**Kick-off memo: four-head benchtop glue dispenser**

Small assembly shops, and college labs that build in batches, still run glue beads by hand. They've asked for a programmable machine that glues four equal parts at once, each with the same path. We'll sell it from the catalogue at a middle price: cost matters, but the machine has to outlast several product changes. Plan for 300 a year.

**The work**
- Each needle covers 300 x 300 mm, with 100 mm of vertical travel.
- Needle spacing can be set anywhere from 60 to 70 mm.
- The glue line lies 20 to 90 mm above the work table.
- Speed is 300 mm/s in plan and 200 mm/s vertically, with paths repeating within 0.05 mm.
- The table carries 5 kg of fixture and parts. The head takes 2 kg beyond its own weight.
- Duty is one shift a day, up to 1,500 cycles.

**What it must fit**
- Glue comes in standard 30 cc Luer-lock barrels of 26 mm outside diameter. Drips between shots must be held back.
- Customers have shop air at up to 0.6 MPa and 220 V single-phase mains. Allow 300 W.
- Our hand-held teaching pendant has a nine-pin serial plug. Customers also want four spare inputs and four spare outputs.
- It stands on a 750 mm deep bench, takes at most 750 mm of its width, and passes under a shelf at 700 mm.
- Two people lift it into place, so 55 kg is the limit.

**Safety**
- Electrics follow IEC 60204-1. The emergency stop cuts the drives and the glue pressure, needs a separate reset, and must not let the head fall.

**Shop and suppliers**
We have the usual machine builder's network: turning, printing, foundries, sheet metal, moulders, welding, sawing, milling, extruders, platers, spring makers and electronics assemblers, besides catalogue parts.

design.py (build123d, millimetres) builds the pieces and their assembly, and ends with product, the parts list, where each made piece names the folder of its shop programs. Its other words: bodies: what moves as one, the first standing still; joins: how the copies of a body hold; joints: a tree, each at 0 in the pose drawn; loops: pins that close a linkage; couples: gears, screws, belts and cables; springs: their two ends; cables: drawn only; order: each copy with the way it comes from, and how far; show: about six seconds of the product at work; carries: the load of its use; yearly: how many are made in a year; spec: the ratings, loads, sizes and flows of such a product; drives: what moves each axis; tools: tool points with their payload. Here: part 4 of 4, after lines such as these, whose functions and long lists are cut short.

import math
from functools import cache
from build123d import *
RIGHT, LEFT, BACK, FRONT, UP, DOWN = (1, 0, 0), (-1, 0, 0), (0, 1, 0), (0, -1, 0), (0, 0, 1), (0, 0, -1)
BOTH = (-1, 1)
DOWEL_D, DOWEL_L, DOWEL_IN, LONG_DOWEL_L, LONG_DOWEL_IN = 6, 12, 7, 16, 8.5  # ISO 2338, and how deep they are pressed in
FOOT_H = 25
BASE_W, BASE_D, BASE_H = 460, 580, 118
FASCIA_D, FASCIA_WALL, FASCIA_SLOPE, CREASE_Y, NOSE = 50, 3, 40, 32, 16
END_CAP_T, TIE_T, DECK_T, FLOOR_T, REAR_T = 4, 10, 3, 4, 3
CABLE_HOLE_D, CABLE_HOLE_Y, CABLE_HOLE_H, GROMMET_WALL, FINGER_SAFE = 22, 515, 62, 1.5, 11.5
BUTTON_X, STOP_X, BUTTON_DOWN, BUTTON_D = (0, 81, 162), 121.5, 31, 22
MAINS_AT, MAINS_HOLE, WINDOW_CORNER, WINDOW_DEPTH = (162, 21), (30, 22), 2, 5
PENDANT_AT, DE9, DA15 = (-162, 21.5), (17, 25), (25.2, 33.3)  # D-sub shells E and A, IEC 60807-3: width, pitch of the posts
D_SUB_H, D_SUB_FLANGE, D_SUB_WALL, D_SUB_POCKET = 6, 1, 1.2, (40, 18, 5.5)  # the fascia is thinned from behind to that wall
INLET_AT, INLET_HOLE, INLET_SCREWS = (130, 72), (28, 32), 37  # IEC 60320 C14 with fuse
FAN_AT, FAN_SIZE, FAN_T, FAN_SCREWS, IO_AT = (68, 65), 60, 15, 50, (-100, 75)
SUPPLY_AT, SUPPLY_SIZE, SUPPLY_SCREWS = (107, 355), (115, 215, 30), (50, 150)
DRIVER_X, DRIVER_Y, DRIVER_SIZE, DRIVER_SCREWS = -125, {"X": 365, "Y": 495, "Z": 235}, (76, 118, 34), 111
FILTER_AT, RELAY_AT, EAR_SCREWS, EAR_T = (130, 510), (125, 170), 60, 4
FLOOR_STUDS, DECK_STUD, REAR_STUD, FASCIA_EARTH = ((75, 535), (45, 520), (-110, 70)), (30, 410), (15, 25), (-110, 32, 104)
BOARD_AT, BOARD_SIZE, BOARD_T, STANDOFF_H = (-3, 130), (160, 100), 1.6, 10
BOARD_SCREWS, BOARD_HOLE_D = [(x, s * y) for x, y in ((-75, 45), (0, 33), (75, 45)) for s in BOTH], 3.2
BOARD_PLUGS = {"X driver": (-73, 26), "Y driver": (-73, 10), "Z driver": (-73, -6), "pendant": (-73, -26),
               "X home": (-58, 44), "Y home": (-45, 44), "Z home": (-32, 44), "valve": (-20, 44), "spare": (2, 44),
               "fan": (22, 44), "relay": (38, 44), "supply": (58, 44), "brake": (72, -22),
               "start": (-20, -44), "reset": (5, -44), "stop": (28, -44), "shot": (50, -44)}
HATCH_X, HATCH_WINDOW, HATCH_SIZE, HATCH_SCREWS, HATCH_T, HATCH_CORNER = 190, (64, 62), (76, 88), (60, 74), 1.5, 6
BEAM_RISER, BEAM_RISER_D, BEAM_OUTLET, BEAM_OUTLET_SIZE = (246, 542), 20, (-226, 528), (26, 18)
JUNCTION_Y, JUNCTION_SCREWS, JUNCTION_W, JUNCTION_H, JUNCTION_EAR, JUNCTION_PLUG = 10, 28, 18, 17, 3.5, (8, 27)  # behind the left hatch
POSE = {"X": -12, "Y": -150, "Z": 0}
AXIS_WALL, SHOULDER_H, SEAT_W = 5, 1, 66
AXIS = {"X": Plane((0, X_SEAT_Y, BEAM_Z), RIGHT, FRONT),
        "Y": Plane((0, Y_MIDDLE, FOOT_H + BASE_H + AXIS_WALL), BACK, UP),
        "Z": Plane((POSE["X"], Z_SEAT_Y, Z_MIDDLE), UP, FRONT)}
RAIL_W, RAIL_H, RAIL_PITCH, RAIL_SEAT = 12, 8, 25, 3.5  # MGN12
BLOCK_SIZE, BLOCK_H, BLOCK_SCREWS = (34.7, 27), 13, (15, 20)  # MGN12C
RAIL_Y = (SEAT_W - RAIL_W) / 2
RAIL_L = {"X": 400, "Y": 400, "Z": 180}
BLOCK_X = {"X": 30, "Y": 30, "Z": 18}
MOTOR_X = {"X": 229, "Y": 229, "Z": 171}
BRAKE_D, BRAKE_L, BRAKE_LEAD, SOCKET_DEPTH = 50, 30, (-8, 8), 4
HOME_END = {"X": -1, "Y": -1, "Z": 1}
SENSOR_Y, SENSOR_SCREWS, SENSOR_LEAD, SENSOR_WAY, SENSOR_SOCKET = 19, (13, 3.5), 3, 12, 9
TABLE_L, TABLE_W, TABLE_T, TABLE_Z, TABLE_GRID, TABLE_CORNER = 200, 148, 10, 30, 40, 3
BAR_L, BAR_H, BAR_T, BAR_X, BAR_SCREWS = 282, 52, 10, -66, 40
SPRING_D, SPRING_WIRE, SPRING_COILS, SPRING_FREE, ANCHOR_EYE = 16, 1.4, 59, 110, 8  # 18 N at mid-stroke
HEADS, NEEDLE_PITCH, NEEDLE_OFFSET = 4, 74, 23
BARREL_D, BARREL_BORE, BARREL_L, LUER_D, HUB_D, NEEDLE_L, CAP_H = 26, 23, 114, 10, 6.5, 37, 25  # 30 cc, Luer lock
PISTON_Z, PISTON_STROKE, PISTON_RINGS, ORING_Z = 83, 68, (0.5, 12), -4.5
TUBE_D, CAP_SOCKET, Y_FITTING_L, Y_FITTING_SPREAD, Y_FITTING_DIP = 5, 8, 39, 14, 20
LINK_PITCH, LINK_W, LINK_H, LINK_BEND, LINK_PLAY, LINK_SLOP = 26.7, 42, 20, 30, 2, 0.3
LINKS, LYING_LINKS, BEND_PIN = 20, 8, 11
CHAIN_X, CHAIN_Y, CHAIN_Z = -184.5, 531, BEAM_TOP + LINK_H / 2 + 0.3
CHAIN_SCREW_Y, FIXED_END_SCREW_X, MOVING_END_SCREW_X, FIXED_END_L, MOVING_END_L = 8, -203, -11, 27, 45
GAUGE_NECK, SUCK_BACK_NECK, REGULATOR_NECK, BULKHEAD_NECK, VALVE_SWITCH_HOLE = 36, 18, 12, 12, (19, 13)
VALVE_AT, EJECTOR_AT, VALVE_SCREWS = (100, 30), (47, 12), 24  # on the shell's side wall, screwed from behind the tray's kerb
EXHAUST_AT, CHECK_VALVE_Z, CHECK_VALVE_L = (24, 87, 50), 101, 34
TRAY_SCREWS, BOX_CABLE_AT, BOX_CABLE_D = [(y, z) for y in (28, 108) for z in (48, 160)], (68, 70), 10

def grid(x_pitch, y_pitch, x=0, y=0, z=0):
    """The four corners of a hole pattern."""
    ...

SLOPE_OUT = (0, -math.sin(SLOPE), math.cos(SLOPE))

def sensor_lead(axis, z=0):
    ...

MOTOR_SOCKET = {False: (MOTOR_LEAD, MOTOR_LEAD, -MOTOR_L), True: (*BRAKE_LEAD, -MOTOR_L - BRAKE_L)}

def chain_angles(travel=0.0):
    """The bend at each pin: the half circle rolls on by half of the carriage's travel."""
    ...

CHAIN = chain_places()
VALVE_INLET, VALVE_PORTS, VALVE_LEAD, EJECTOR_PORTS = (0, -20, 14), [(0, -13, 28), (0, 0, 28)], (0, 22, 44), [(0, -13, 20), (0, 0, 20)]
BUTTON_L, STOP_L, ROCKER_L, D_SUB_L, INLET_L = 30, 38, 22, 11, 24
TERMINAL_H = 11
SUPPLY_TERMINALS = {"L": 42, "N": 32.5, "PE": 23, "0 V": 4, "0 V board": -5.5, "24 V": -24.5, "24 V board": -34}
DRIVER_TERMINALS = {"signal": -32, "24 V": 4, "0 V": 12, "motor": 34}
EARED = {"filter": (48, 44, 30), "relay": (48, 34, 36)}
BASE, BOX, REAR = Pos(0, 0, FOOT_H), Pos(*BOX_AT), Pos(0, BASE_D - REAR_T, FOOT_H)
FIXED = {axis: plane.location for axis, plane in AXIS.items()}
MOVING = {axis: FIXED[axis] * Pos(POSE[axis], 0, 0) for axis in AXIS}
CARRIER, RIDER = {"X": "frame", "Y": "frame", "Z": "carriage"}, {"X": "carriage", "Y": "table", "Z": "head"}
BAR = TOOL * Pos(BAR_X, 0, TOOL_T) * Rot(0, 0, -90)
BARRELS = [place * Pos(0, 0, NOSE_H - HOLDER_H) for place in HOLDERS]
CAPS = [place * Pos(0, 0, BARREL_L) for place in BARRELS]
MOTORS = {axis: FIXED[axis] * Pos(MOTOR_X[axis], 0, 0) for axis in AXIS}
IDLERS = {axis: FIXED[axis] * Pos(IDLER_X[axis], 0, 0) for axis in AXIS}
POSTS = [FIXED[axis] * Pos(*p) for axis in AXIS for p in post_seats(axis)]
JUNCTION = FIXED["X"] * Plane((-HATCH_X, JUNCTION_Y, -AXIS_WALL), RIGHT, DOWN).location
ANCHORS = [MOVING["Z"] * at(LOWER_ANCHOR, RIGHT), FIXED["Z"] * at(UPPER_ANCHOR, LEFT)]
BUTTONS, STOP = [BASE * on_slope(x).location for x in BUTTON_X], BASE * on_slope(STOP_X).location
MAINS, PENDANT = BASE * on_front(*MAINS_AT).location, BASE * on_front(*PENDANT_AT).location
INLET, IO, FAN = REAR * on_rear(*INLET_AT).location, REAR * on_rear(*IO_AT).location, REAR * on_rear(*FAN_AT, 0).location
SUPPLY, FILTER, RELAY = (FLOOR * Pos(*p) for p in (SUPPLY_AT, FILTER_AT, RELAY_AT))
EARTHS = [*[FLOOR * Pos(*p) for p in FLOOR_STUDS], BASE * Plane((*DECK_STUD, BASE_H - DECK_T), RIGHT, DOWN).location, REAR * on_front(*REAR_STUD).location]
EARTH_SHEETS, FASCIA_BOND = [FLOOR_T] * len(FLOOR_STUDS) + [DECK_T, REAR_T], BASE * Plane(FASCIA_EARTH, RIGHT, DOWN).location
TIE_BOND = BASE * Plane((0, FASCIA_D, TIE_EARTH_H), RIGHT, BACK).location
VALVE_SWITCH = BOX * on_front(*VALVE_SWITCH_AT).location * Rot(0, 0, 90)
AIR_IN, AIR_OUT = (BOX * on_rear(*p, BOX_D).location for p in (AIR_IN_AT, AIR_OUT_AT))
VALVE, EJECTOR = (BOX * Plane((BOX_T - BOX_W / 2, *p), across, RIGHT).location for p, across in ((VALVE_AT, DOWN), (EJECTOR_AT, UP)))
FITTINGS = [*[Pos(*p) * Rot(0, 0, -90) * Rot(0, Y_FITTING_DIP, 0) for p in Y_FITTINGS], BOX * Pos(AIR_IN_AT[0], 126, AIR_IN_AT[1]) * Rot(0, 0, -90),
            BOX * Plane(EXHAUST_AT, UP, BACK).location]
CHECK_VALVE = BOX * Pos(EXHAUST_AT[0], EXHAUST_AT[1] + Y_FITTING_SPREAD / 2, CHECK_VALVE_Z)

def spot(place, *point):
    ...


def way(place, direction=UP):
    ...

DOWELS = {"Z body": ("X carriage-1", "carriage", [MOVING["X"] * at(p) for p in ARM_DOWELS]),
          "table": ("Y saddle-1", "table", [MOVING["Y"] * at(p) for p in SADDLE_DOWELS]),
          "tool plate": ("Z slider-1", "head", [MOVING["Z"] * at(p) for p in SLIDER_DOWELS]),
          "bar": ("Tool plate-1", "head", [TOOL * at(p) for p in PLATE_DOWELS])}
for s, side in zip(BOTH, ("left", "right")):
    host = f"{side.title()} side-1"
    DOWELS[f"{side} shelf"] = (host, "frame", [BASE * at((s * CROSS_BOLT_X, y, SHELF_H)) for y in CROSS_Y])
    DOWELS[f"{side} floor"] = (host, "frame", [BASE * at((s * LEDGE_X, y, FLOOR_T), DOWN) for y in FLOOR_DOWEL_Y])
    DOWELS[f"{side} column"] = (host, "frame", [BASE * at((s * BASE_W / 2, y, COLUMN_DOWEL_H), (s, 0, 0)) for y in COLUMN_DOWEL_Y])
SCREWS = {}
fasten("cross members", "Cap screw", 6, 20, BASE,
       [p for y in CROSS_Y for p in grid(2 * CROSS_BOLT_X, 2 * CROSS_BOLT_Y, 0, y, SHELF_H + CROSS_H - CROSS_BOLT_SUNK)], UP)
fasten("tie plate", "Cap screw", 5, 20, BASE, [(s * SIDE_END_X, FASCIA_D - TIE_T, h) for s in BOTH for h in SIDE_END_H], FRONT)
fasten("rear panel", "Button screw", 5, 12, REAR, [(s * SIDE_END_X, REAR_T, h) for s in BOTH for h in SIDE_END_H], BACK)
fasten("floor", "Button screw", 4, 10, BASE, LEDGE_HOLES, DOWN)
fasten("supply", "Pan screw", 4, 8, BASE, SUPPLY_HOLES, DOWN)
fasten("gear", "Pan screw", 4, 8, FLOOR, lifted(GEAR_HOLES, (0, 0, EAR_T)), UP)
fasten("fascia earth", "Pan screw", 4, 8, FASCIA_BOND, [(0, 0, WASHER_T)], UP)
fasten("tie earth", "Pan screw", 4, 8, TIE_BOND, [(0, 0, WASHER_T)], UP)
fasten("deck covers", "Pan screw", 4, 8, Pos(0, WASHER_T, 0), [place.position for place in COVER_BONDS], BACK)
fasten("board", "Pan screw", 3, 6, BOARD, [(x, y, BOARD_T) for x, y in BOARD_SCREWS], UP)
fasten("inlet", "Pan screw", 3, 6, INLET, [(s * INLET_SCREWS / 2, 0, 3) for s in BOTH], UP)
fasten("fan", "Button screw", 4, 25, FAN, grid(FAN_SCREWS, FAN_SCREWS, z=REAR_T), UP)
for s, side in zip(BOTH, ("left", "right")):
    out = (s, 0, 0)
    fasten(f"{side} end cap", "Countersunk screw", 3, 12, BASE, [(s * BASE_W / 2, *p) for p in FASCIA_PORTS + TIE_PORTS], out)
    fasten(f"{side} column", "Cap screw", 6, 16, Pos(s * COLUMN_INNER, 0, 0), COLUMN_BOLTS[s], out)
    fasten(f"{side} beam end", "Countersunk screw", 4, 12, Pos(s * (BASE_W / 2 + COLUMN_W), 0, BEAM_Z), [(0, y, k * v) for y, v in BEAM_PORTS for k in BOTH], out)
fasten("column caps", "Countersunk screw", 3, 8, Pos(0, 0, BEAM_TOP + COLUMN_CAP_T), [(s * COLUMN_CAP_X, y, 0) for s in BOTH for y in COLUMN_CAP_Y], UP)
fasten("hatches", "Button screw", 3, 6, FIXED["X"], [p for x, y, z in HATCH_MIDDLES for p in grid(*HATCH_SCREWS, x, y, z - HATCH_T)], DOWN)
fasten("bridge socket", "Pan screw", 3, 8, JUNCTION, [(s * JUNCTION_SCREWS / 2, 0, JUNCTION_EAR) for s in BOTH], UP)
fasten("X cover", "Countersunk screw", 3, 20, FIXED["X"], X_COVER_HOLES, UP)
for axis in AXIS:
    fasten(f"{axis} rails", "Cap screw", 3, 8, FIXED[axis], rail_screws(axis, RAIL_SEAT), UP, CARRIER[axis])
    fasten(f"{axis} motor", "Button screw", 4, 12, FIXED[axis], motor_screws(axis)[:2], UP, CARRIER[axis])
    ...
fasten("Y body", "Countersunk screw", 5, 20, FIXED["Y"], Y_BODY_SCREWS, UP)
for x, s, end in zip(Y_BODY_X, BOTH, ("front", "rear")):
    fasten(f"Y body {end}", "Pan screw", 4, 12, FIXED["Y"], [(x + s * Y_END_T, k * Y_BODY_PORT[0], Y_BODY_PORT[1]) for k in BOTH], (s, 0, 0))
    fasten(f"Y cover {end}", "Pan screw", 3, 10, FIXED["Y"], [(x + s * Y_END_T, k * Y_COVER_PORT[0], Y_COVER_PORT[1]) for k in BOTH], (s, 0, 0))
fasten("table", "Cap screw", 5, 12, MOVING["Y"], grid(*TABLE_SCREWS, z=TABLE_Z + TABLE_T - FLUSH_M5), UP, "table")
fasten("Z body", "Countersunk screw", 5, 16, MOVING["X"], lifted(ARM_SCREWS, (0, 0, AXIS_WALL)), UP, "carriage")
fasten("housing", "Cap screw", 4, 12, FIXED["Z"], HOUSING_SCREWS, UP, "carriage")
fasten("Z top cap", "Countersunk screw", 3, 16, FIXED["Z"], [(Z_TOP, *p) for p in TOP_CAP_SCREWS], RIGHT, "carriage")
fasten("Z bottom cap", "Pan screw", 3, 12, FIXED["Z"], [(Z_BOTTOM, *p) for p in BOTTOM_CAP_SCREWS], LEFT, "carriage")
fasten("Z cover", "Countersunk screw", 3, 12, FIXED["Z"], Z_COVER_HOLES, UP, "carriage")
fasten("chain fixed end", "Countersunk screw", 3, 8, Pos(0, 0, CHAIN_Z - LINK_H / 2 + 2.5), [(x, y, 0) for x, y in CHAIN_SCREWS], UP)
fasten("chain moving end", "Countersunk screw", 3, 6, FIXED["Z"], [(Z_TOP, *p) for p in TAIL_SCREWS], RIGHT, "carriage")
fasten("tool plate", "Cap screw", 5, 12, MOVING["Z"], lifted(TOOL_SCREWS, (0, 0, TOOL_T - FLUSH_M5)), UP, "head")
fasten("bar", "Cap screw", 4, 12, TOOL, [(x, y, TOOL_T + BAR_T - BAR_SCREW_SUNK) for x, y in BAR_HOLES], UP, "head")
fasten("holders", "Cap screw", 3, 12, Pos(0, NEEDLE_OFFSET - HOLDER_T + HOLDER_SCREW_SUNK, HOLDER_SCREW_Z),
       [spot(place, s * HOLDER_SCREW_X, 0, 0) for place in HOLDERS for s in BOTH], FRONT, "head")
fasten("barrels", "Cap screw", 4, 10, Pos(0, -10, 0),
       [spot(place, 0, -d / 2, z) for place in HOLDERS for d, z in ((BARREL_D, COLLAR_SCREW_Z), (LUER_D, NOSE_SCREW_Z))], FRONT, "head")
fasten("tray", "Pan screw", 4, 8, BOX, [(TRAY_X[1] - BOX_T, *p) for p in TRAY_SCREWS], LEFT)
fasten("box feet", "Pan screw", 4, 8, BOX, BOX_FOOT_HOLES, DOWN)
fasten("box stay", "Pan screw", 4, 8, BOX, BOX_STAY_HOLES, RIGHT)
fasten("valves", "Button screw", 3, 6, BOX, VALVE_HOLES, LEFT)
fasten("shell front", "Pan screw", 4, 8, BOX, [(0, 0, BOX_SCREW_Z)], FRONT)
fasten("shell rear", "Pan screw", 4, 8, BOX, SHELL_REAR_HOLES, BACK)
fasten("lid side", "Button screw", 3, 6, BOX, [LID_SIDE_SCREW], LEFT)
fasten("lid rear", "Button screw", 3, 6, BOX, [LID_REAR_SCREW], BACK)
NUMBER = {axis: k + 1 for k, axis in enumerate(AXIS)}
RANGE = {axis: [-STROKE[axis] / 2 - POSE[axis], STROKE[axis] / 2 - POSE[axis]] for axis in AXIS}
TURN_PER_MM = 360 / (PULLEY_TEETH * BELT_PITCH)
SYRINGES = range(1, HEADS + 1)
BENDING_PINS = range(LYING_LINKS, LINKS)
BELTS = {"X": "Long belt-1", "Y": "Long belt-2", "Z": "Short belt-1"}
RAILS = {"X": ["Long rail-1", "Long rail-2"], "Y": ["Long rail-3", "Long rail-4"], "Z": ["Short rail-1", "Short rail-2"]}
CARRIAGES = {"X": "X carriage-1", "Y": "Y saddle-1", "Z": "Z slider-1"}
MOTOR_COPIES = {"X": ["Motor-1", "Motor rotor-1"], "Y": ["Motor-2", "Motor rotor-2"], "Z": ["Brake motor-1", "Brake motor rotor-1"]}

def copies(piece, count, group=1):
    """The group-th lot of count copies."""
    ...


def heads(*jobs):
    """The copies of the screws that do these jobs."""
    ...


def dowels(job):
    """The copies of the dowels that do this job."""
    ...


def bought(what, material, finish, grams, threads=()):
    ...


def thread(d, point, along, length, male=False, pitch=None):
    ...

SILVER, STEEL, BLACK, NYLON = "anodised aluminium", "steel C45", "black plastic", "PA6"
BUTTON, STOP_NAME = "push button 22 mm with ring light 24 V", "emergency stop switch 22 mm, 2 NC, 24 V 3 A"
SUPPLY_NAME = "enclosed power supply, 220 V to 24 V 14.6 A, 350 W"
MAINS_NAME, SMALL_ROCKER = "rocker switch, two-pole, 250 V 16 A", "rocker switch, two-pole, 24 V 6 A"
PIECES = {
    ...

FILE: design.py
    "Regulator nut": bought("plastic panel nut M12x1", "acetal (POM)", BLACK, 0.6, [thread(REGULATOR_NECK, (0, 0, 0), UP, 4, pitch=1)]),
    "Bulkhead": bought("push-in bulkhead union for 5 mm tube", "brass C360", "nickel", 18, [thread(BULKHEAD_NECK, (0, 0, 0), DOWN, 13, True, 1)]),
    "Bulkhead nut": bought("panel nut M12x1", "brass C360", "nickel", 4, [thread(BULKHEAD_NECK, (0, 0, 0), UP, 4, pitch=1)]),
    "Solenoid valve": bought("3/2 solenoid valve 24 V 3 W", "aluminium 6061-T6", "aluminium", 90,
                             [thread(3, (0, s * VALVE_SCREWS / 2, 0), UP, 6) for s in BOTH]),
    "Ejector": bought("vacuum ejector with silencer, nozzle 0.5", "aluminium 6061-T6", "aluminium", 28,
                      [thread(3, (0, s * VALVE_SCREWS / 2, 0), UP, 6) for s in BOTH]),
    "Check valve": bought("push-in check valve with silencer for 5 mm tube, 6 mm2, opens at 5 kPa", "PBT-GF30", BLACK, 6),
    "Valve switch": bought(SMALL_ROCKER, NYLON, BLACK, 5),
    "Valve switch rocker": bought(SMALL_ROCKER, "PC", "#d0202a plastic", 1),
    "Mains switch": bought(MAINS_NAME, NYLON, BLACK, 13),
    "Mains rocker": bought(MAINS_NAME, "PC", "#d0202a plastic", 3),
    "Button": bought(BUTTON, "stainless steel 304", "stainless steel", 28, [thread(BUTTON_D, (0, 0, 0), DOWN, 16, True, 1)]),
    "Button light": bought(BUTTON, "PC", "#22b05a plastic", 0.2),
    "Stop switch": bought(STOP_NAME, NYLON, "#e0b020 plastic", 18, [thread(BUTTON_D, (0, 0, 0), DOWN, 14, True, 1)]),
    "Stop mushroom": bought(STOP_NAME, NYLON, "#e02a30 plastic", 9),
    "Button nut": bought("panel nut M22x1", "brass C360", "nickel", 4, [thread(BUTTON_D, (0, 0, 0), UP, 3, pitch=1)]),
    "Pendant socket": bought("D-sub socket DE-9", "steel DC01", "nickel", 4, [thread(3, (s * DE9[1] / 2, 0, -D_SUB_WALL), DOWN, 3) for s in BOTH]),
    "Spare socket": bought("D-sub socket DA-15", "steel DC01", "nickel", 5),
    "Pendant socket insert": bought("D-sub socket DE-9", "PBT-GF30", BLACK, 2),
    "Spare socket insert": bought("D-sub socket DA-15", "PBT-GF30", BLACK, 3),
    "Jack post": bought("D-sub jack post M3", "brass C360", "nickel", 1, [thread(3, (0, 0, 0), DOWN, 6, True)]),
    "Mains inlet": bought("mains inlet IEC C14, 250 V, with fuse T 3.15 A", "PA6-GF30", BLACK, 22),
    "Mains filter": bought("mains filter 250 V 6 A, moulded case", "PBT-GF30", BLACK, 120),
    "Fan": bought("fan 60 x 15, 24 V 1.5 W", "PBT-GF30", BLACK, 35),
    "Power supply": bought(SUPPLY_NAME, "aluminium 5052-H32", "aluminium", 730, [thread(4, p, UP, 5) for p in grid(*SUPPLY_SCREWS)]),
    "Supply terminals": bought(SUPPLY_NAME, "PBT-GF30", BLACK, 30),
    "Stepper driver": bought("microstep driver 24 V 4.2 A", "aluminium 6063-T6", "black paint", 280),
    "Stop relay": bought("two-pole power relay, coil 24 V 1 W, AgSnO2 contacts 30 A, inrush 120 A", "PBT-GF30", BLACK, 60),
}

BODIES = {
    "frame": [],
    "table": ["Table-1"],
    "carriage": ["Z body-1", "Motor housing-1", "Z top cap-1", "Z bottom cap-1", "Z cover-1", "Spring anchor-2", "Balance spring-1",
                 *RAILS["Z"], BELTS["Z"], "Brake motor-1", "Home sensor-3", "Idler spacer-3", *copies("Idler washer", 2, 3), *copies("Bearing inner ring", 2, 3),
                 "Stop post-5", "Stop sleeve-5", *copies("Buffer", 2), "Housing grommet-1", "Chain moving end-1",
                 *copies("Y fitting", 3)],  # the fittings hang on their tubes alone
    "head": ["Spring anchor-1", "Tool plate-1", "Syringe bar-1",
             *[c for piece in ("Holder", "Holder nut", "Barrel", "Needle", "Air cap", "O-ring") for c in copies(piece, HEADS)]],
    **{f"{axis} rotor": [MOTOR_COPIES[axis][1], f"Pulley-{n}"] for axis, n in NUMBER.items()},
    **{f"{axis} idler": [f"Idler-{n}", *copies("Bearing outer ring", 2, n)] for axis, n in NUMBER.items()},
    **{f"link {k + 1}": [f"Chain link-{k + 1}"] for k in BENDING_PINS},
    **{f"piston {k}": [f"Piston-{k}", *copies("Piston seal", 2, k)] for k in SYRINGES},
}
for axis, n in NUMBER.items():
    BODIES[RIDER[axis]] += [CARRIAGES[axis], *copies("Rail block", 4, n), f"Belt clamp-{n}", f"Home flag-{n}"]
for job, (_, _, body, _) in SCREWS.items():
    BODIES[body] += heads(job)
for job, (_, body, _) in DOWELS.items():
    BODIES[body] += dowels(job)


def link_body(number):
    return f"link {number}" if number > LYING_LINKS else "frame"


JOINTS = [
    *[{"name": axis, "type": "slide", "on": CARRIER[axis], "moves": RIDER[axis], "at": spot(MOVING[axis], 0, RAIL_Y, RAIL_H),
       "axis": way(FIXED[axis], RIGHT), "range": RANGE[axis]} for axis in AXIS],
    *[{"name": f"{axis} {wheel}", "type": "hinge", "on": CARRIER[axis], "moves": f"{axis} {wheel}", "at": spot(places[axis], 0, 0, z), "axis": way(FIXED[axis])}
      for axis in AXIS for wheel, places, z in (("rotor", MOTORS, -10), ("idler", IDLERS, 10))],
    *[{"name": f"pin {k}", "type": "hinge", "on": link_body(k), "moves": link_body(k + 1), "at": spot(CHAIN[k], 0, 0, 0), "axis": FRONT,
       "range": [-chain_angles()[k] - LINK_SLOP, LINK_BEND + LINK_PLAY - chain_angles()[k]], "limp": True} for k in BENDING_PINS],
    *[{"name": f"piston {k}", "type": "slide", "on": "head", "moves": f"piston {k}", "at": spot(place, 0, 0, PISTON_Z), "axis": DOWN,
       "range": [0, PISTON_STROKE], "holds_by": "load"} for k, place in zip(SYRINGES, BARRELS)],
]

# Electrics
# 220 V mains, 300 W: inlet with fuse T 3.15 A -> filter -> two-pole rocker -> power supply (0.75 mm2 cores).
# The four cores to and from the rocker pass the tie plate in a grommet of their own.
# Earth: from the inlet to a stud in the floor, and from the floor's studs to supply, filter, rear panel, deck, tie plate and fascia.
# The floor's screws bond the sides; two screws with toothed washers bond each deck cover to the rear panel.
# 24 V, 14.6 A from the power supply: through the stop relay (30 A) to the three drivers (1 mm2 cores, 3 A each), and straight to the board (1.1 A, fuse 1.5 A).
# 5 V, 0.25 A and 3.3 V, 0.06 A from the board's regulators: step and direction signals, microcontroller, RS-232 and pendant.
# X, Y and Z motor, 3 A a phase: a 4.2 A driver each, by a four-core cable (4 x 0.5 mm2) that plugs into the motor. They have no encoders.
# Z's brake, 24 V 5 W, shut by its springs: a transistor output, by a two-core cable; it is lifted only while the drivers have their supply.
# Z's motor, brake and sensor cables climb the left column to the bridge socket; from its plug a six-core and a three-core cable run through the drag chain.
# X, Y and Z driver: step, direction and enable from the board's Darlington outputs, by a four-core cable each.
# X, Y and Z home sensor, 24 V 15 mA: an opto-coupled input each, by a three-core cable that plugs into the sensor.
# Start, reset and shot button with ring light: an opto-coupled input each, by a four-core cable.
# Stop switch, by a four-core cable: its first contact feeds relay, brake and solenoid valve, so that a stop cuts the drives, holds the head and vents the syringes.
# Its second contact feeds the drivers' step inputs, so that they stand even if the relay welds. One input reads the switch, another the drivers' rail.
# The relay holds itself by its second pole: after a stop, only the reset button pulls it in again.
# Solenoid valve, 3 W, and relay coil: a transistor output each, the valve's through the air box's rocker. Fan, 1.5 W: 24 V from the board.
# The plugs of stop, reset, relay, brake, valve, fan and pendant each fit their own socket only; a button's fits no driver's socket, nor a driver's a button's.
# Pendant socket: RS-232 and 5 V. Spare socket: four inputs and four outputs at 24 V, 0.1 A each.
# Cores end in ring lugs, ferrules and plugs, and cable ties hold them beside each plug and at both ends of the chain; these are left off
CORE_D, MOTOR_CABLE_D, CHAIN_CABLE_D, SIGNAL_D, TUBE_GRIP = 2.4, 4.5, 5.5, 3, 15
PLUG_TOP, WIRE_Z = FOOT_H + STANDOFF_H + BOARD_T + 7, FOOT_H + FLOOR_T + TERMINAL_H


def run(body, d, *corners):
    """Straight runs between corners, joined by bends of a little over three diameters."""
    points = [Vector(c) for c in corners]
    ways = [(b - a).normalized() for a, b in zip(points, points[1:])]
    through = [(points[0], ways[0])]
    for corner, before, after in zip(points[1:], ways, ways[1:]):
        reach = 3.2 * d * math.tan(math.radians(before.get_angle(after)) / 2)
        through += [(corner - before * reach, before), (corner + after * reach, after)]
    return [[body, list(p), list(w)] for p, w in [*through, (points[-1], ways[-1])]]


def cable(d, finish, *corners):
    return {"d": d, "finish": finish, "through": run("frame", d, *corners)}


def chain_mouth(lane, beyond=0):
    return spot(CHAIN[-1], MOVING_END_L + beyond, lane, 0)


def in_chain(lane):
    """Through the middle of every link, from the fixed end to the moving one."""
    links = [[link_body(k + 1), spot(place, LINK_PITCH / 2, lane, 0), way(place, RIGHT)] for k, place in enumerate(CHAIN[:-1])]
    return [*links, ["carriage", chain_mouth(lane, -20), LEFT]]


def plug(name, z=PLUG_TOP, x=0):
    return BOARD_AT[0] + BOARD_PLUGS[name][0] + x, BOARD_AT[1] + BOARD_PLUGS[name][1], z


def rising(name, z, x=0):
    return plug(name, x=x), plug(name, z, x)


def at_supply(terminal, before):
    """Corners that end in a terminal of the power supply."""
    x, y = SUPPLY_AT[0] + SUPPLY_TERMINALS[terminal], SUPPLY_AT[1] - SUPPLY_SIZE[1] / 2
    return (x, y - before, WIRE_Z), (x, y, WIRE_Z)


def at_driver(axis, terminal, lane, z):
    """Corners that drop from a lane at the height z into a terminal of a driver."""
    y = DRIVER_Y[axis] + DRIVER_TERMINALS[terminal]
    return (lane, y, z), (lane, y, WIRE_Z), (DRIVER_X + DRIVER_SIZE[0] / 2, y, WIRE_Z)


def up_column(s, aside=0.0, over=0.0):
    """Corners from the base through a side member, up a column and into the beam; aside and over: its place in the grommets."""
    y, z = CABLE_HOLE_Y + aside, FOOT_H + CABLE_HOLE_H + over
    x, top = s * (BEAM_RISER[0] - over), BEAM_RISER[1] + aside
    return (s * (150 - 4 * aside), y, z), (s * (252 - over), y, z), (s * (252 - over), y, 160), (x, top, 340), (x, top, 418)


def in_box(*points):
    return [spot(BOX, *p) for p in points]


def motor_lead(axis, beyond=0):
    x, y, z = MOTOR_SOCKET[axis == "Z"]
    return spot(MOTORS[axis], x, y, z + SOCKET_DEPTH - AXIS_WALL - beyond)


def sensor_end(axis, beyond=0):
    return spot(FIXED[axis], *sensor_lead(axis, SOCKET_DEPTH - SENSOR_SOCKET - beyond))


def at_junction(x):
    """Corners that rise into the underside of the bridge socket."""
    return [spot(JUNCTION, x, JUNCTION_W / 2 + below, 4) for below in (18, 0)]


def from_junction(x, lane, riser_x):
    """Corners from the bridge plug, up through the beam's outlet and into a lane of the chain."""
    start, y = spot(JUNCTION, x, x, JUNCTION_PLUG[1]), CHAIN_Y + lane
    return start, (start[0], y, start[2]), (riser_x, y, start[2]), (riser_x, y, CHAIN_Z), (-205, y, CHAIN_Z)


def fitting(k, port=0):
    """A tube's end, pushed into the inlet (0), or the upper (1) or lower (-1) outlet of a Y fitting."""
    xs = (Y_FITTING_L - TUBE_GRIP, Y_FITTING_L) if port else (0, TUBE_GRIP)
    return [["carriage", spot(FITTINGS[k], x, 0, port * Y_FITTING_SPREAD / 2), way(FITTINGS[k], RIGHT)] for x in xs]


def air_tube(*through):
    return {"d": TUBE_D, "finish": "clear", "through": list(through)}


def to_syringe(k):
    return [["head", spot(CAPS[k - 1], 0, 0, z), DOWN] for z in (CAP_H, CAP_H - CAP_SOCKET)]


def lug(place, x, y, beyond=0):
    """Where an earth core leaves a stud, toward the side (x, y) of it."""
    return spot(place, x * (4.5 + beyond), y * (4.5 + beyond), 2)


LIVE, NEUTRAL, EARTH_CORE, RED, GREY = "brown plastic", "blue plastic", "#9ab820 plastic", "red plastic", "grey plastic"
CABLES = [
    *[c for s, core, terminal in ((1, LIVE, "L"), (-1, NEUTRAL, "N")) for c in (
        cable(CORE_D, core, spot(FILTER, 7 * s, 14, EARED["filter"][2]), (FILTER_AT[0] + 7 * s, 524, 100), spot(INLET, -7 * s, 3, -INLET_L)),
        cable(CORE_D, core, spot(FILTER, 7 * s, -14, EARED["filter"][2]), spot(FILTER, 7 * s, -14, 52), (MAINS_AT[0] + 6 * s, 440, 80),
              (MAINS_AT[0] + 6 * s, 110, 80), (MAINS_AT[0] + 6 * s, 70, 52), spot(MAINS, 6 * s, 6, -ROCKER_L)),
        cable(CORE_D, core, spot(MAINS, 6 * s, -3, -ROCKER_L), (MAINS_AT[0] + 6 * s, 200, 43), *at_supply(terminal, 18)))],
    cable(CORE_D, EARTH_CORE, spot(INLET, 0, 7, -INLET_L), (INLET_AT[0], 540, 104), (100, 535, 70), lug(EARTHS[0], 1, 0, 20.5), lug(EARTHS[0], 1, 0)),
    cable(CORE_D, EARTH_CORE, lug(EARTHS[0], 0, -1), lug(EARTHS[0], 0, -1, 25), (75, 490, 68), (130, 300, 68), (130, 232, 68), *at_supply("PE", 15.5)),
    cable(CORE_D, EARTH_CORE, lug(EARTHS[1], 1, 0), lug(EARTHS[1], 1, 0, 8), (78, 522, 46), spot(FILTER, -EARED["filter"][0] / 2, 12, 17)),
    cable(CORE_D, EARTH_CORE, lug(EARTHS[1], 0, -1), lug(EARTHS[1], 0, -1, 25), (45, 470, 60), (45, 410, 90), lug(EARTHS[3], 1, 0, 14), lug(EARTHS[3], 1, 0)),
    cable(CORE_D, EARTH_CORE, lug(EARTHS[1], 0, 1), lug(EARTHS[1], 0, 1, 20), lug(EARTHS[4], 1, 0, 22), lug(EARTHS[4], 1, 0)),
    cable(CORE_D, EARTH_CORE, lug(EARTHS[2], -1, 0), lug(EARTHS[2], -1, 0, 18), (-132.5, 60, 70), (-132.5, 32, 90), lug(FASCIA_BOND, -1, 0, 18),
          lug(FASCIA_BOND, -1, 0)),
    cable(CORE_D, EARTH_CORE, lug(EARTHS[2], 1, 0), lug(EARTHS[2], 1, 0, 20), lug(TIE_BOND, -1, 0, 30), lug(TIE_BOND, -1, 0)),
    cable(CORE_D, RED, spot(RELAY, -14, EARED["relay"][1] / 2, TERMINAL_H), (111, 198, WIRE_Z), *at_supply("24 V", 30)),
    *[c for k, axis in enumerate("ZXY") for c in (
        cable(CORE_D, RED, spot(RELAY, -EARED["relay"][0] / 2, 10 - 4 * k, 32), (86, 180 - 4 * k, 60), (40 - 4 * k, 205, 72), (-30 - 4 * k, 205, 72),
              *at_driver(axis, "24 V", -30 - 4 * k, 72)),
        cable(CORE_D, BLACK, *reversed(at_supply("0 V", 12 + 3 * k)), (111, 235.5 - 3 * k, 64 + 3 * k), (-15 - 4 * k, 222 - 3 * k, 64 + 3 * k),
              *at_driver(axis, "0 V", -15 - 4 * k, 64 + 3 * k)),
        cable(SIGNAL_D, GREY, *rising(f"{axis} driver", 80 + 4 * k), (-44 - 4 * k, 180, 80 + 4 * k), *at_driver(axis, "signal", -44 - 4 * k, 80 + 4 * k)))],
    *[cable(CORE_D, core, *rising("supply", 60, x), (SUPPLY_AT[0] + SUPPLY_TERMINALS[terminal], 226, 60), *at_supply(terminal, 21.5))
      for core, terminal, x in ((RED, "24 V board", -2), (BLACK, "0 V board", 2))],
    cable(SIGNAL_D, GREY, *rising("relay", 86), spot(RELAY, 0, 0, 58), spot(RELAY, 0, 0, EARED["relay"][2])),
    cable(SIGNAL_D, BLACK, *rising("fan", 92), (21, 440, 92), (FAN_AT[0] - 29, 490, 90), spot(FAN, 29, 0, -FAN_T)),
    cable(6, GREY, *rising("spare", 100), (-1, 420, 100), (IO_AT[0], 510, 100), spot(IO, 0, 0, -D_SUB_L)),
    cable(4, GREY, *rising("pendant", 72), (PENDANT_AT[0], 104, 72), (PENDANT_AT[0], 60, FOOT_H + PENDANT_AT[1]), spot(PENDANT, 0, 0, -D_SUB_L)),
    *[cable(SIGNAL_D, GREY, *rising(name, 74), (x, 44, 74), spot(place, 0, 0, -depth - 9), spot(place, 0, 0, -depth))
      for name, place, depth, x in (("start", BUTTONS[0], BUTTON_L, -26), ("reset", BUTTONS[1], BUTTON_L, 60), ("stop", STOP, STOP_L, 100),
                                    ("shot", BUTTONS[2], BUTTON_L, 145))],
    cable(SIGNAL_D, BLACK, *rising("Y home", 108), sensor_end("Y", 36), sensor_end("Y")),
    cable(MOTOR_CABLE_D, BLACK, motor_lead("Y"), motor_lead("Y", 51), *at_driver("Y", "motor", -60, WIRE_Z)[1:]),
    cable(MOTOR_CABLE_D, BLACK, motor_lead("X"), motor_lead("X", 18.5), (247, 554.5, 436), *reversed(up_column(1, 3)[1:]),
          (100, CABLE_HOLE_Y + 3, 87), *at_driver("X", "motor", -68, 80)),
    cable(SIGNAL_D, BLACK, *rising("X home", 104), (-115, 400, 104), *up_column(-1, 3.5, -2)[:-1], (-248, 545.5, 426), sensor_end("X", 30), sensor_end("X")),
    cable(MOTOR_CABLE_D, BLACK, *reversed(at_driver("Z", "motor", -68, 87)), *up_column(-1, -3.4), *at_junction(-5)),
    cable(SIGNAL_D, BLACK, *rising("Z home", 96), *up_column(-1, 0, 4), *at_junction(0)),
    cable(SIGNAL_D, GREY, *rising("brake", 108), (-60, 400, 108), *up_column(-1, 3.5, 2), *at_junction(5)),
    {"d": CHAIN_CABLE_D, "finish": BLACK, "through": [
        *run("frame", CHAIN_CABLE_D, *from_junction(3, -2, -224)),
        *in_chain(-2), *run("carriage", CHAIN_CABLE_D, chain_mouth(-2), chain_mouth(-2, 28), motor_lead("Z", 30), motor_lead("Z"))]},
    {"d": SIGNAL_D, "finish": BLACK, "through": [
        *run("frame", SIGNAL_D, *from_junction(-3, 2.5, -229)),
        *in_chain(4), *run("carriage", SIGNAL_D, chain_mouth(4), chain_mouth(4, 30), (-45, 505, 598), (-45, 465, 598), (-45, 465, 511),
                           sensor_end("Z", 12), sensor_end("Z"))]},
    cable(SIGNAL_D, GREY, *rising("valve", 112), (-150, CABLE_HOLE_Y, 83), (-256, CABLE_HOLE_Y, 83), (-256, 508, 160),  # its loop lets the shell be lifted off
          *in_box((53.5, *BOX_CABLE_AT), (25, *BOX_CABLE_AT), (32, 68, 100), (32, 68, 172), (32, 40, 172), (32, 40, 80), (18, 40, 41)),
          spot(VALVE_SWITCH, 4.5, -3.5, -ROCKER_L)),
    cable(SIGNAL_D, GREY, spot(VALVE_SWITCH, -4.5, -3.5, -ROCKER_L), *in_box((18, 28, 32), (32, 42, 30), (32, 122, 30)), spot(VALVE, *VALVE_LEAD)),
    cable(TUBE_D, BLACK, spot(AIR_IN, 0, 0, -13), spot(FITTINGS[3], 0, 0, 0)),
    cable(TUBE_D, BLACK, spot(FITTINGS[4], Y_FITTING_L - TUBE_GRIP, 0, Y_FITTING_SPREAD / 2), spot(CHECK_VALVE, 0, 0, TUBE_GRIP)),
    *[cable(TUBE_D, BLACK, *in_box(*corners)) for corners in (
        ((-11, 87, 101), (-11, 70, 101), (-17, 70, 43), (-17, 48, 43)),  # supply to the regulator
        ((-11, 87, 115), (-11, 70, 115), (-6, 54, 84), (-6, 36, 84)),  # supply to the suck-back throttle
        ((-5, 48, 43), (-5, 65, 43), (0, 65, 133.5), (0, 34, 133.5)),  # regulator to gauge
        ((-11, 48, 31), (-11, 54, 31), (-13, 68, 30), (-13, 74, 30)),  # regulator to valve
        ((7, 100, 30), (24, 100, 30), (24, 112, 80), (4, 120, 148), (4, 137, 148)),  # valve to outlet
        ((7, 87, 30), (24, 87, 30), EXHAUST_AT),  # the valve's exhaust to the Y fitting that carries the check valve
        ((24, 80, 89), (24, 80, 106), (24, 47, 106), (24, 47, 12), (-1, 47, 12)),  # that fitting to the ejector's suction port
        ((6, 36, 84), (6, 60, 84), (18, 60, 12), (-1, 60, 12)))],  # throttle to ejector
    air_tube(["frame", spot(AIR_OUT, 0, 0, 9), BACK], ["frame", (-286, 624, 308), (0.3, 0, 0.95)], ["frame", (-272, 611, 329), (0.4, -0.7, 0.6)],
             ["frame", (-264, 584, 364), (0, -0.45, 0.9)], ["frame", (-273, 565, 419), (-0.25, -0.25, 0.93)], ["frame", (-289, 547, 484), (0, -0.15, 1)],
             ["frame", (-268, 544, 506), RIGHT], ["frame", (-215, CHAIN_Y + 10, CHAIN_Z), RIGHT], *in_chain(10),
             ["carriage", chain_mouth(10), LEFT], ["carriage", (-46, 540, 609), (-1, -0.15, 0)], ["carriage", (-68, 512, 610), (0, -1, -0.1)], *fitting(0)),
    air_tube(*fitting(0, 1), *fitting(1)),
    air_tube(*fitting(0, -1), *fitting(2)),
    # The syringes' tubes bow forward, with slack for the bottom of Z's stroke at any pitch of the needles
    air_tube(*fitting(1, 1), ["carriage", (-40, 285, 546), (0.65, -0.65, -0.4)], ["head", (64, 293, 483), (0.65, 0.5, -0.6)], *to_syringe(4)),
    air_tube(*fitting(1, -1), ["carriage", (-44, 295, 543), (0.55, -0.8, -0.35)], ["head", (19, 303, 465), (0.2, 0.65, -0.7)], *to_syringe(3)),
    air_tube(*fitting(2, 1), ["carriage", (-56, 312, 542), (0.5, -0.85, -0.15)], ["head", (-42, 306, 460), (-0.3, 0.7, -0.65)], *to_syringe(2)),
    air_tube(*fitting(2, -1), ["carriage", (-67, 322, 527), (0.2, -0.95, -0.2)], ["head", (-103, 302, 463), (-0.55, 0.7, -0.5)], *to_syringe(1)),
]


def put(names, side, travel, **more):
    return {"put": [names] if isinstance(names, str) else list(names), "from": list(side), "travel": travel, **more}


def screw_in(*jobs):
    return [put(heads(job), way(SCREWS[job][3][0]), SCREWS[job][1][2] + 12) for job in jobs]


def press_in(*jobs):
    return [put(dowels(job), way(DOWELS[job][2][0]), DOWEL_L) for job in jobs]


def group(name, first, *steps):
    return {"group": name, "steps": [{"put": [first] if isinstance(first, str) else first}, *steps]}


def guide_steps(axis):
    """Rails, their screws, then the blocks, slid on from the idler's end."""
    blocks, along = copies("Rail block", 4, NUMBER[axis]), way(FIXED[axis], LEFT)
    off_rail = (RAIL_L[axis] + BLOCK_SIZE[0]) / 2 + POSE[axis] + 10
    return [put(RAILS[axis], way(FIXED[axis]), 50), *screw_in(f"{axis} rails"),
            put(blocks[2:], along, off_rail + BLOCK_X[axis]), put(blocks[:2], along, off_rail - BLOCK_X[axis])]


def wheel_steps(axis, motor_path, posts):
    n, up = NUMBER[axis], way(FIXED[axis])
    lower, upper = ([f"Bearing inner ring-{k}", f"Bearing outer ring-{k}"] for k in (2 * n - 1, 2 * n))
    return [group(f"{axis} motor", MOTOR_COPIES[axis], put(f"Pulley-{n}", up, 30), *screw_in(f"{axis} pulley flat", f"{axis} pulley")),
            {"put": [f"@{axis} motor"], "path": motor_path}, *screw_in(f"{axis} motor"),
            group(f"{axis} idler", f"Idler-{n}", put(lower, way(FIXED[axis], DOWN), 10), put(f"Idler spacer-{n}", up, 20), put(upper, up, 10),
                  put(f"Idler washer-{2 * n}", up, 10)),
            put(f"Idler washer-{2 * n - 1}", up, 45), put(f"@{axis} idler", up, 45), *screw_in(f"{axis} idler"),
            put(f"Home sensor-{n}", up, 45), *screw_in(f"{axis} sensor"), *[put([f"Stop post-{k}", f"Stop sleeve-{k}"], up, 45) for k in posts]]


def earth_steps(*numbers):
    inward = way(EARTHS[numbers[0] - 1])
    return [put([f"Earth {piece}-{k}" for k in numbers], side, 15) for piece, side in (("stud", -Vector(inward)), ("washer", inward), ("nut", inward))]


def belt_steps(axis):
    """The belt is laid round both wheels, and its ends are pressed into the open clamp; the motor is then pulled outward with 140 N, and locked."""
    return [put(f"Belt clamp-{NUMBER[axis]}", way(FIXED[axis]), 45), {"put": [BELTS[axis]], "in_place": "wound"}, *screw_in(f"{axis} tension")]


def carriage_steps(axis, *more):
    """The carriage comes down over the clamp, whose screws draw it up and shut the belt in."""
    return [group(f"{axis} carriage", CARRIAGES[axis], put(f"Home flag-{NUMBER[axis]}", way(FIXED[axis], (HOME_END[axis], 0, 0)), 10), *screw_in(f"{axis} flag"), *more),
            put(f"@{axis} carriage", way(FIXED[axis]), 60), *screw_in(f"{axis} blocks", f"{axis} clamp")]


def syringe_steps(k):
    return [group(f"piston {k}", [f"Piston-{k}", *copies("Piston seal", 2, k)]),
            group(f"air cap {k}", f"Air cap-{k}", put(f"O-ring-{k}", DOWN, 12)),
            put(f"Barrel-{k}", UP, 95), put(f"@piston {k}", UP, 50), put(f"Needle-{k}", DOWN, 10),
            put(f"@air cap {k}", UP, 15, turn={"at": spot(CAPS[k - 1], 0, 0, 0), "axis": UP, "angle": 90})]


SLOPE_IN, STANDOFFS = way(STOP, DOWN), copies("Standoff", len(BOARD_SCREWS))
ORDER = [
    {"put": ["Cross member-1"]},
    *[group(f"{side} side", f"{side.title()} side-1", *press_in(f"{side} shelf", f"{side} floor", f"{side} column")) for side in ("left", "right")],
    put("@left side", DOWN, 30), put("@right side", DOWN, 30), put(["Cross member-2", "Cross member-3"], UP, 30),
    *screw_in("cross members"), put(copies("Long dowel", 2), UP, LONG_DOWEL_L),
    group("tie plate", "Tie plate-1", put(["Outlet grommet-2", "Earth washer-7"], BACK, 15), *screw_in("tie earth")),
    put("@tie plate", FRONT, 20), *screw_in("tie plate"),
    *[put([f"T-nut-{k + j}" for k in (first, first + 4) for j in (0, 1)], BACK, 120) for first in (1, 3)],
    group("floor", "Floor-1", put(STANDOFFS, DOWN, 15), *earth_steps(1, 2, 3), put(["Power supply-1", "Supply terminals-1"], UP, 40),
          put([*copies("Stepper driver", 3), "Mains filter-1", "Stop relay-1", "Controller board-1"], UP, 40), *screw_in("supply", "gear", "board")),
    put("@floor", DOWN, 50), *screw_in("floor"), put(copies("Foot", 4), DOWN, 15),
    group("fascia", "Fascia-1", *[put([f"Button-{k}", f"Button light-{k}"], SLOPE_OUT, 35) for k in (1, 2, 3)],
          put(["Stop switch-1", "Stop mushroom-1"], SLOPE_OUT, 42),
          put(copies("Button nut", 4), SLOPE_IN, 40), put(["Mains switch-1", "Mains rocker-1"], FRONT, 30),
          put(["Pendant socket-1", "Pendant socket insert-1"], BACK, 20), put(copies("Jack post", 2), FRONT, 10),
          put("Earth washer-6", DOWN, 10), *screw_in("fascia earth")),
    put("@fascia", FRONT, 60), put("Left end cap-1", LEFT, 10), put("Right end cap-1", RIGHT, 10), *screw_in("left end cap", "right end cap"),
    group("rear panel", "Rear panel-1", *earth_steps(5), put("Mains inlet-1", BACK, 30), *screw_in("inlet"),
          put("Fan-1", FRONT, 10), *screw_in("fan"), put(copies("Fan nut", 4), FRONT, 12),
          put(["Spare socket-1", "Spare socket insert-1"], BACK, 20), put(copies("Jack post", 2, 2), BACK, 10)),
    put("@rear panel", BACK, 30), *screw_in("rear panel"), group("deck", "Deck-1", *earth_steps(4)), put("@deck", UP, 20),
    group("Y module", "Y body-1", *guide_steps("Y"), *wheel_steps("Y", [[0, 0, -35]], (3, 4))),
    put("@Y module", UP, 70), *screw_in("Y body"), *belt_steps("Y"), *carriage_steps("Y", *press_in("table")),
    put("Y end plate-1", FRONT, 10), put("Y end plate-2", BACK, 10), *screw_in("Y body front", "Y body rear"),
    put("Y cover-1", UP, 20), *screw_in("Y cover front", "Y cover rear"), put("Table-1", UP, 15), *screw_in("table"),
    group("beam", "Beam-1", *[{"put": [f"Beam grommet-{k + 1}"], "path": [[0, 0, 12], [40 * s, 0, 0]]} for k, s in enumerate(BOTH)],
          {"put": ["Outlet grommet-1"], "path": [[0, 0, -12], [-60, 0, 0]]}, put(["Bridge socket-1", "Bridge plug-1"], BACK, 90), *screw_in("bridge socket"),
          *guide_steps("X"), *wheel_steps("X", [[HATCH_X - MOTOR_X["X"], 0, 0], [0, 110, 0]], (1, 2)), *belt_steps("X"), *carriage_steps("X", *press_in("Z body"))),
    # The beam slides sideways into the left column, and the right column onto the beam and its own dowels; each has its cables drawn in beforehand.
    put("Left column-1", LEFT, 20), *screw_in("left column"), put("@beam", RIGHT, 40), *screw_in("left beam end"),
    put("Right column-1", RIGHT, 40), *screw_in("right beam end", "right column"),
    put(["Left column cap-1", "Right column cap-1"], UP, 10), *screw_in("column caps"), put("X cover-1", FRONT, 30), *screw_in("X cover"),
    put("Z body-1", FRONT, 15), *screw_in("Z body"), *guide_steps("Z"), *wheel_steps("Z", [[0, 35, 0]], (5,)), *belt_steps("Z"),
    put("Motor housing-1", BACK, 95), *screw_in("housing"), put("Housing grommet-1", BACK, 10),
    *carriage_steps("Z", put("Spring anchor-1", UP, 10), *press_in("tool plate")),
    group("Z bottom cap", "Z bottom cap-1", put(copies("Buffer", 2), UP, 10)), put("@Z bottom cap", DOWN, 15), *screw_in("Z bottom cap"),
    put("Chain fixed end-1", UP, 10), *screw_in("chain fixed end"),
    group("Z top cap", "Z top cap-1", put("Spring anchor-2", DOWN, 10), put("Chain moving end-1", DOWN, 10), *screw_in("chain moving end")),
    put("@Z top cap", UP, 25), *screw_in("Z top cap"),
    put("Balance spring-1", FRONT, 45),  # hooked into one anchor and stretched to the other
    *[{"put": [link], "in_place": "opened"} for link in copies("Chain link", LINKS)],  # the chain comes whole, and snaps onto its two ends
    put("Z cover-1", FRONT, 20), *screw_in("Z cover"),
    group("tray", "Air box tray-1", put(copies("Air box foot", 2), UP, 50), *screw_in("box feet"), put("Air box foot-3", LEFT, 10), *screw_in("box stay")),
    put("@tray", LEFT, 10), *screw_in("tray"), put("Air box grommet-1", LEFT, 10),
    group("shell", "Air box shell-1", put("Clinch nut-2", FRONT, 10),
          put(["Gauge-1", "Gauge dial-1", "Gauge pointer-1", "Gauge window-1"], FRONT, 40), put("Gauge nut-1", BACK, 40),
          put("Suck-back valve-1", BACK, 25), put("Suck-back nut-1", FRONT, 25), put("Suck-back knob-1", FRONT, 15),
          put("Regulator-1", BACK, 20), put("Regulator nut-1", FRONT, 20), put("Regulator knob-1", FRONT, 15),
          put(["Valve switch-1", "Valve switch rocker-1"], FRONT, 30), put(copies("Bulkhead", 2), BACK, 20), put(copies("Bulkhead nut", 2), FRONT, 15),
          put(["Solenoid valve-1", "Ejector-1"], RIGHT, 60), *screw_in("valves"), put(["Y fitting-4", "Y fitting-5"], RIGHT, 50), put("Check valve-1", RIGHT, 20)),
    put("@shell", UP, 190), *screw_in("shell front", "shell rear"),
    group("lid", "Air box lid-1", put("Clinch nut-1", RIGHT, 10)), put("@lid", UP, 20), *screw_in("lid side", "lid rear"),
    # All cables are plugged in through the open deck and the beam's hatches, which are shut only now.
    put("Column grommet-1", RIGHT, 40), put("Column grommet-2", LEFT, 40), put(copies("Motor hatch", 2), BACK, 10), *screw_in("hatches"),
    put(copies("Deck cover", 2), BACK, BASE_D - FASCIA_D + 10), put([f"Earth washer-{k}" for k in range(8, 12)], BACK, 10), *screw_in("deck covers"),
    group("tool plate", "Tool plate-1", *press_in("bar")), put("@tool plate", FRONT, 15), *screw_in("tool plate"),
    group("bar", "Syringe bar-1", put(copies("Holder nut", HEADS), BACK, 10), put(copies("Holder", HEADS), FRONT, 10), *screw_in("holders")),
    put("@bar", FRONT, 15), *screw_in("bar"), *[step for k in SYRINGES for step in syringe_steps(k)], *screw_in("barrels"),
    put(copies("Y fitting", 3), LEFT, 20),  # pushed onto their tubes
]


def move(links, seconds, **others):
    travel = links * LINK_PITCH
    free = (BEND_PIN + 3, LINKS - 1)
    bends = {f"pin {k}": now - before for k, (now, before) in enumerate(zip(chain_angles(travel), chain_angles())) if k in BENDING_PINS and k not in free}
    return {"move": {"X": travel, **bends, **others}, "seconds": seconds, "steady": True}


def shot(depth):
    return {f"piston {k}": depth for k in SYRINGES}

SHOW = [
    {"move": {"Y": 140}, "seconds": 0.8}, {"move": {"Z": -48}, "seconds": 0.5},
    move(1, 0.4, **shot(1)), {"move": {"Y": 200, **shot(3)}, "seconds": 0.7, "steady": True}, move(0, 0.4, **shot(4)), move(-1, 0.4, **shot(5)),
    {"move": {"Y": 140, **shot(7)}, "seconds": 0.7, "steady": True}, move(0, 0.4, **shot(8)),
    {"move": {"Z": 48}, "seconds": 0.75},
    *[move(k, 0.11, Y=140 + 26 * k) for k in range(1, 7)], *[move(k, 0.11, Y=26 * (k + 5)) for k in range(5, -6, -1)],
    *[move(k, 0.11, Z=-10 * k) for k in range(-4, 1)],
]

product = {
    "name": "Four-head benchtop glue dispensing robot",
    "yearly": 300,
    "pieces": PIECES,
    "bodies": BODIES,
    "joins": [
        *[[pin, host, "press"] for job, (host, _, _) in DOWELS.items() for pin in dowels(job)],
        ["Long dowel-1", "Cross member-1", "press"], ["Long dowel-2", "Cross member-3", "press"],
        *[[ring, f"Idler-{n}", "press"] for n in NUMBER.values() for ring in copies("Bearing outer ring", 2, n)],
        *[[stud, "Floor-1", "press"] for stud in (*STANDOFFS, *copies("Earth stud", len(FLOOR_STUDS)))],
        ["Earth stud-4", "Deck-1", "press"], ["Earth stud-5", "Rear panel-1", "press"],
        ["Clinch nut-1", "Air box lid-1", "press"], ["Clinch nut-2", "Air box shell-1", "press"],
        *[[f"Gauge {part}-1", "Gauge-1", "press"] for part in ("dial", "pointer", "window")],  # the gauge comes whole
        ["Suck-back knob-1", "Suck-back valve-1", "press"], ["Regulator knob-1", "Regulator-1", "press"],  # pushed onto splined stems
        # The O-ring is squeezed by a fifth between groove and barrel, and the cap is held by its bayonet
        *[[f"O-ring-{k}", f"{piece}-{k}", "press"] for k in SYRINGES for piece in ("Air cap", "Barrel")],
        ["Column grommet-1", "Left side-1", "press"], ["Column grommet-2", "Right side-1", "press"], ["Air box grommet-1", "Left column-1", "press"],
        *[[grommet, "Beam-1", "press"] for grommet in (*copies("Beam grommet", 2), "Outlet grommet-1")],
        ["Outlet grommet-2", "Tie plate-1", "press"], ["Housing grommet-1", "Motor housing-1", "press"],
        *[[f"Stop sleeve-{k + 1}", f"Stop post-{k + 1}", "glue"] for k in range(len(POSTS))],  # cast on and bonded by their maker
        ["Mains switch-1", "Fascia-1", "snap"], ["Valve switch-1", "Air box shell-1", "snap"],
    ],
    "joints": JOINTS,
    "loops": [{"between": [link_body(LINKS), "carriage"], "at": spot(CHAIN[-1], 0, 0, 0), "axis": BACK}],
    "couples": [couple for axis, n in NUMBER.items() for couple in (
        {"follows": f"{axis} rotor", "drive": axis, "ratio": TURN_PER_MM, "between": [f"Pulley-{n}", f"Belt clamp-{n}"], "belt": BELTS[axis]},
        {"follows": f"{axis} idler", "drive": f"{axis} rotor", "between": [f"Idler-{n}", f"Pulley-{n}"], "belt": BELTS[axis]})],
    "springs": [{"copy": "Balance spring-1", "from": ["head", spot(ANCHORS[0], 0, 0, ANCHOR_EYE)], "to": ["carriage", spot(ANCHORS[1], 0, 0, ANCHOR_EYE)]}],
    "drives": [{"joint": axis, "by": MOTOR_COPIES[axis], "rated": 80, "peak": 125, "speed": 200 if axis == "Z" else 300, "brake": axis == "Z"} for axis in AXIS],
    "tools": [{"on": "Syringe bar-1", "at": spot(BAR, 0, 0, BAR_T + NEEDLE_OFFSET), "payload_kg": 2},
              {"on": "Table-1", "at": spot(MOVING["Y"], 0, 0, TABLE_Z + TABLE_T), "payload_kg": 5}],
    "cables": CABLES,
    "order": ORDER,
    "show": SHOW,
    "carries": [{"on": ["Table-1"], "newtons": 50}, {"on": ["Syringe bar-1"], "newtons": 20}],
    "spec": {"grams": 48000, "volts": 220, "watts": 300, "size": [601, 623, 618],
             "flows": [{"of": "glue", "bar": 6, "in": spot(BARRELS[0], 0, 0, 20), "out": spot(BARRELS[0], 0, 0, 1 - NEEDLE_L), "bore": 1.1}]},
}
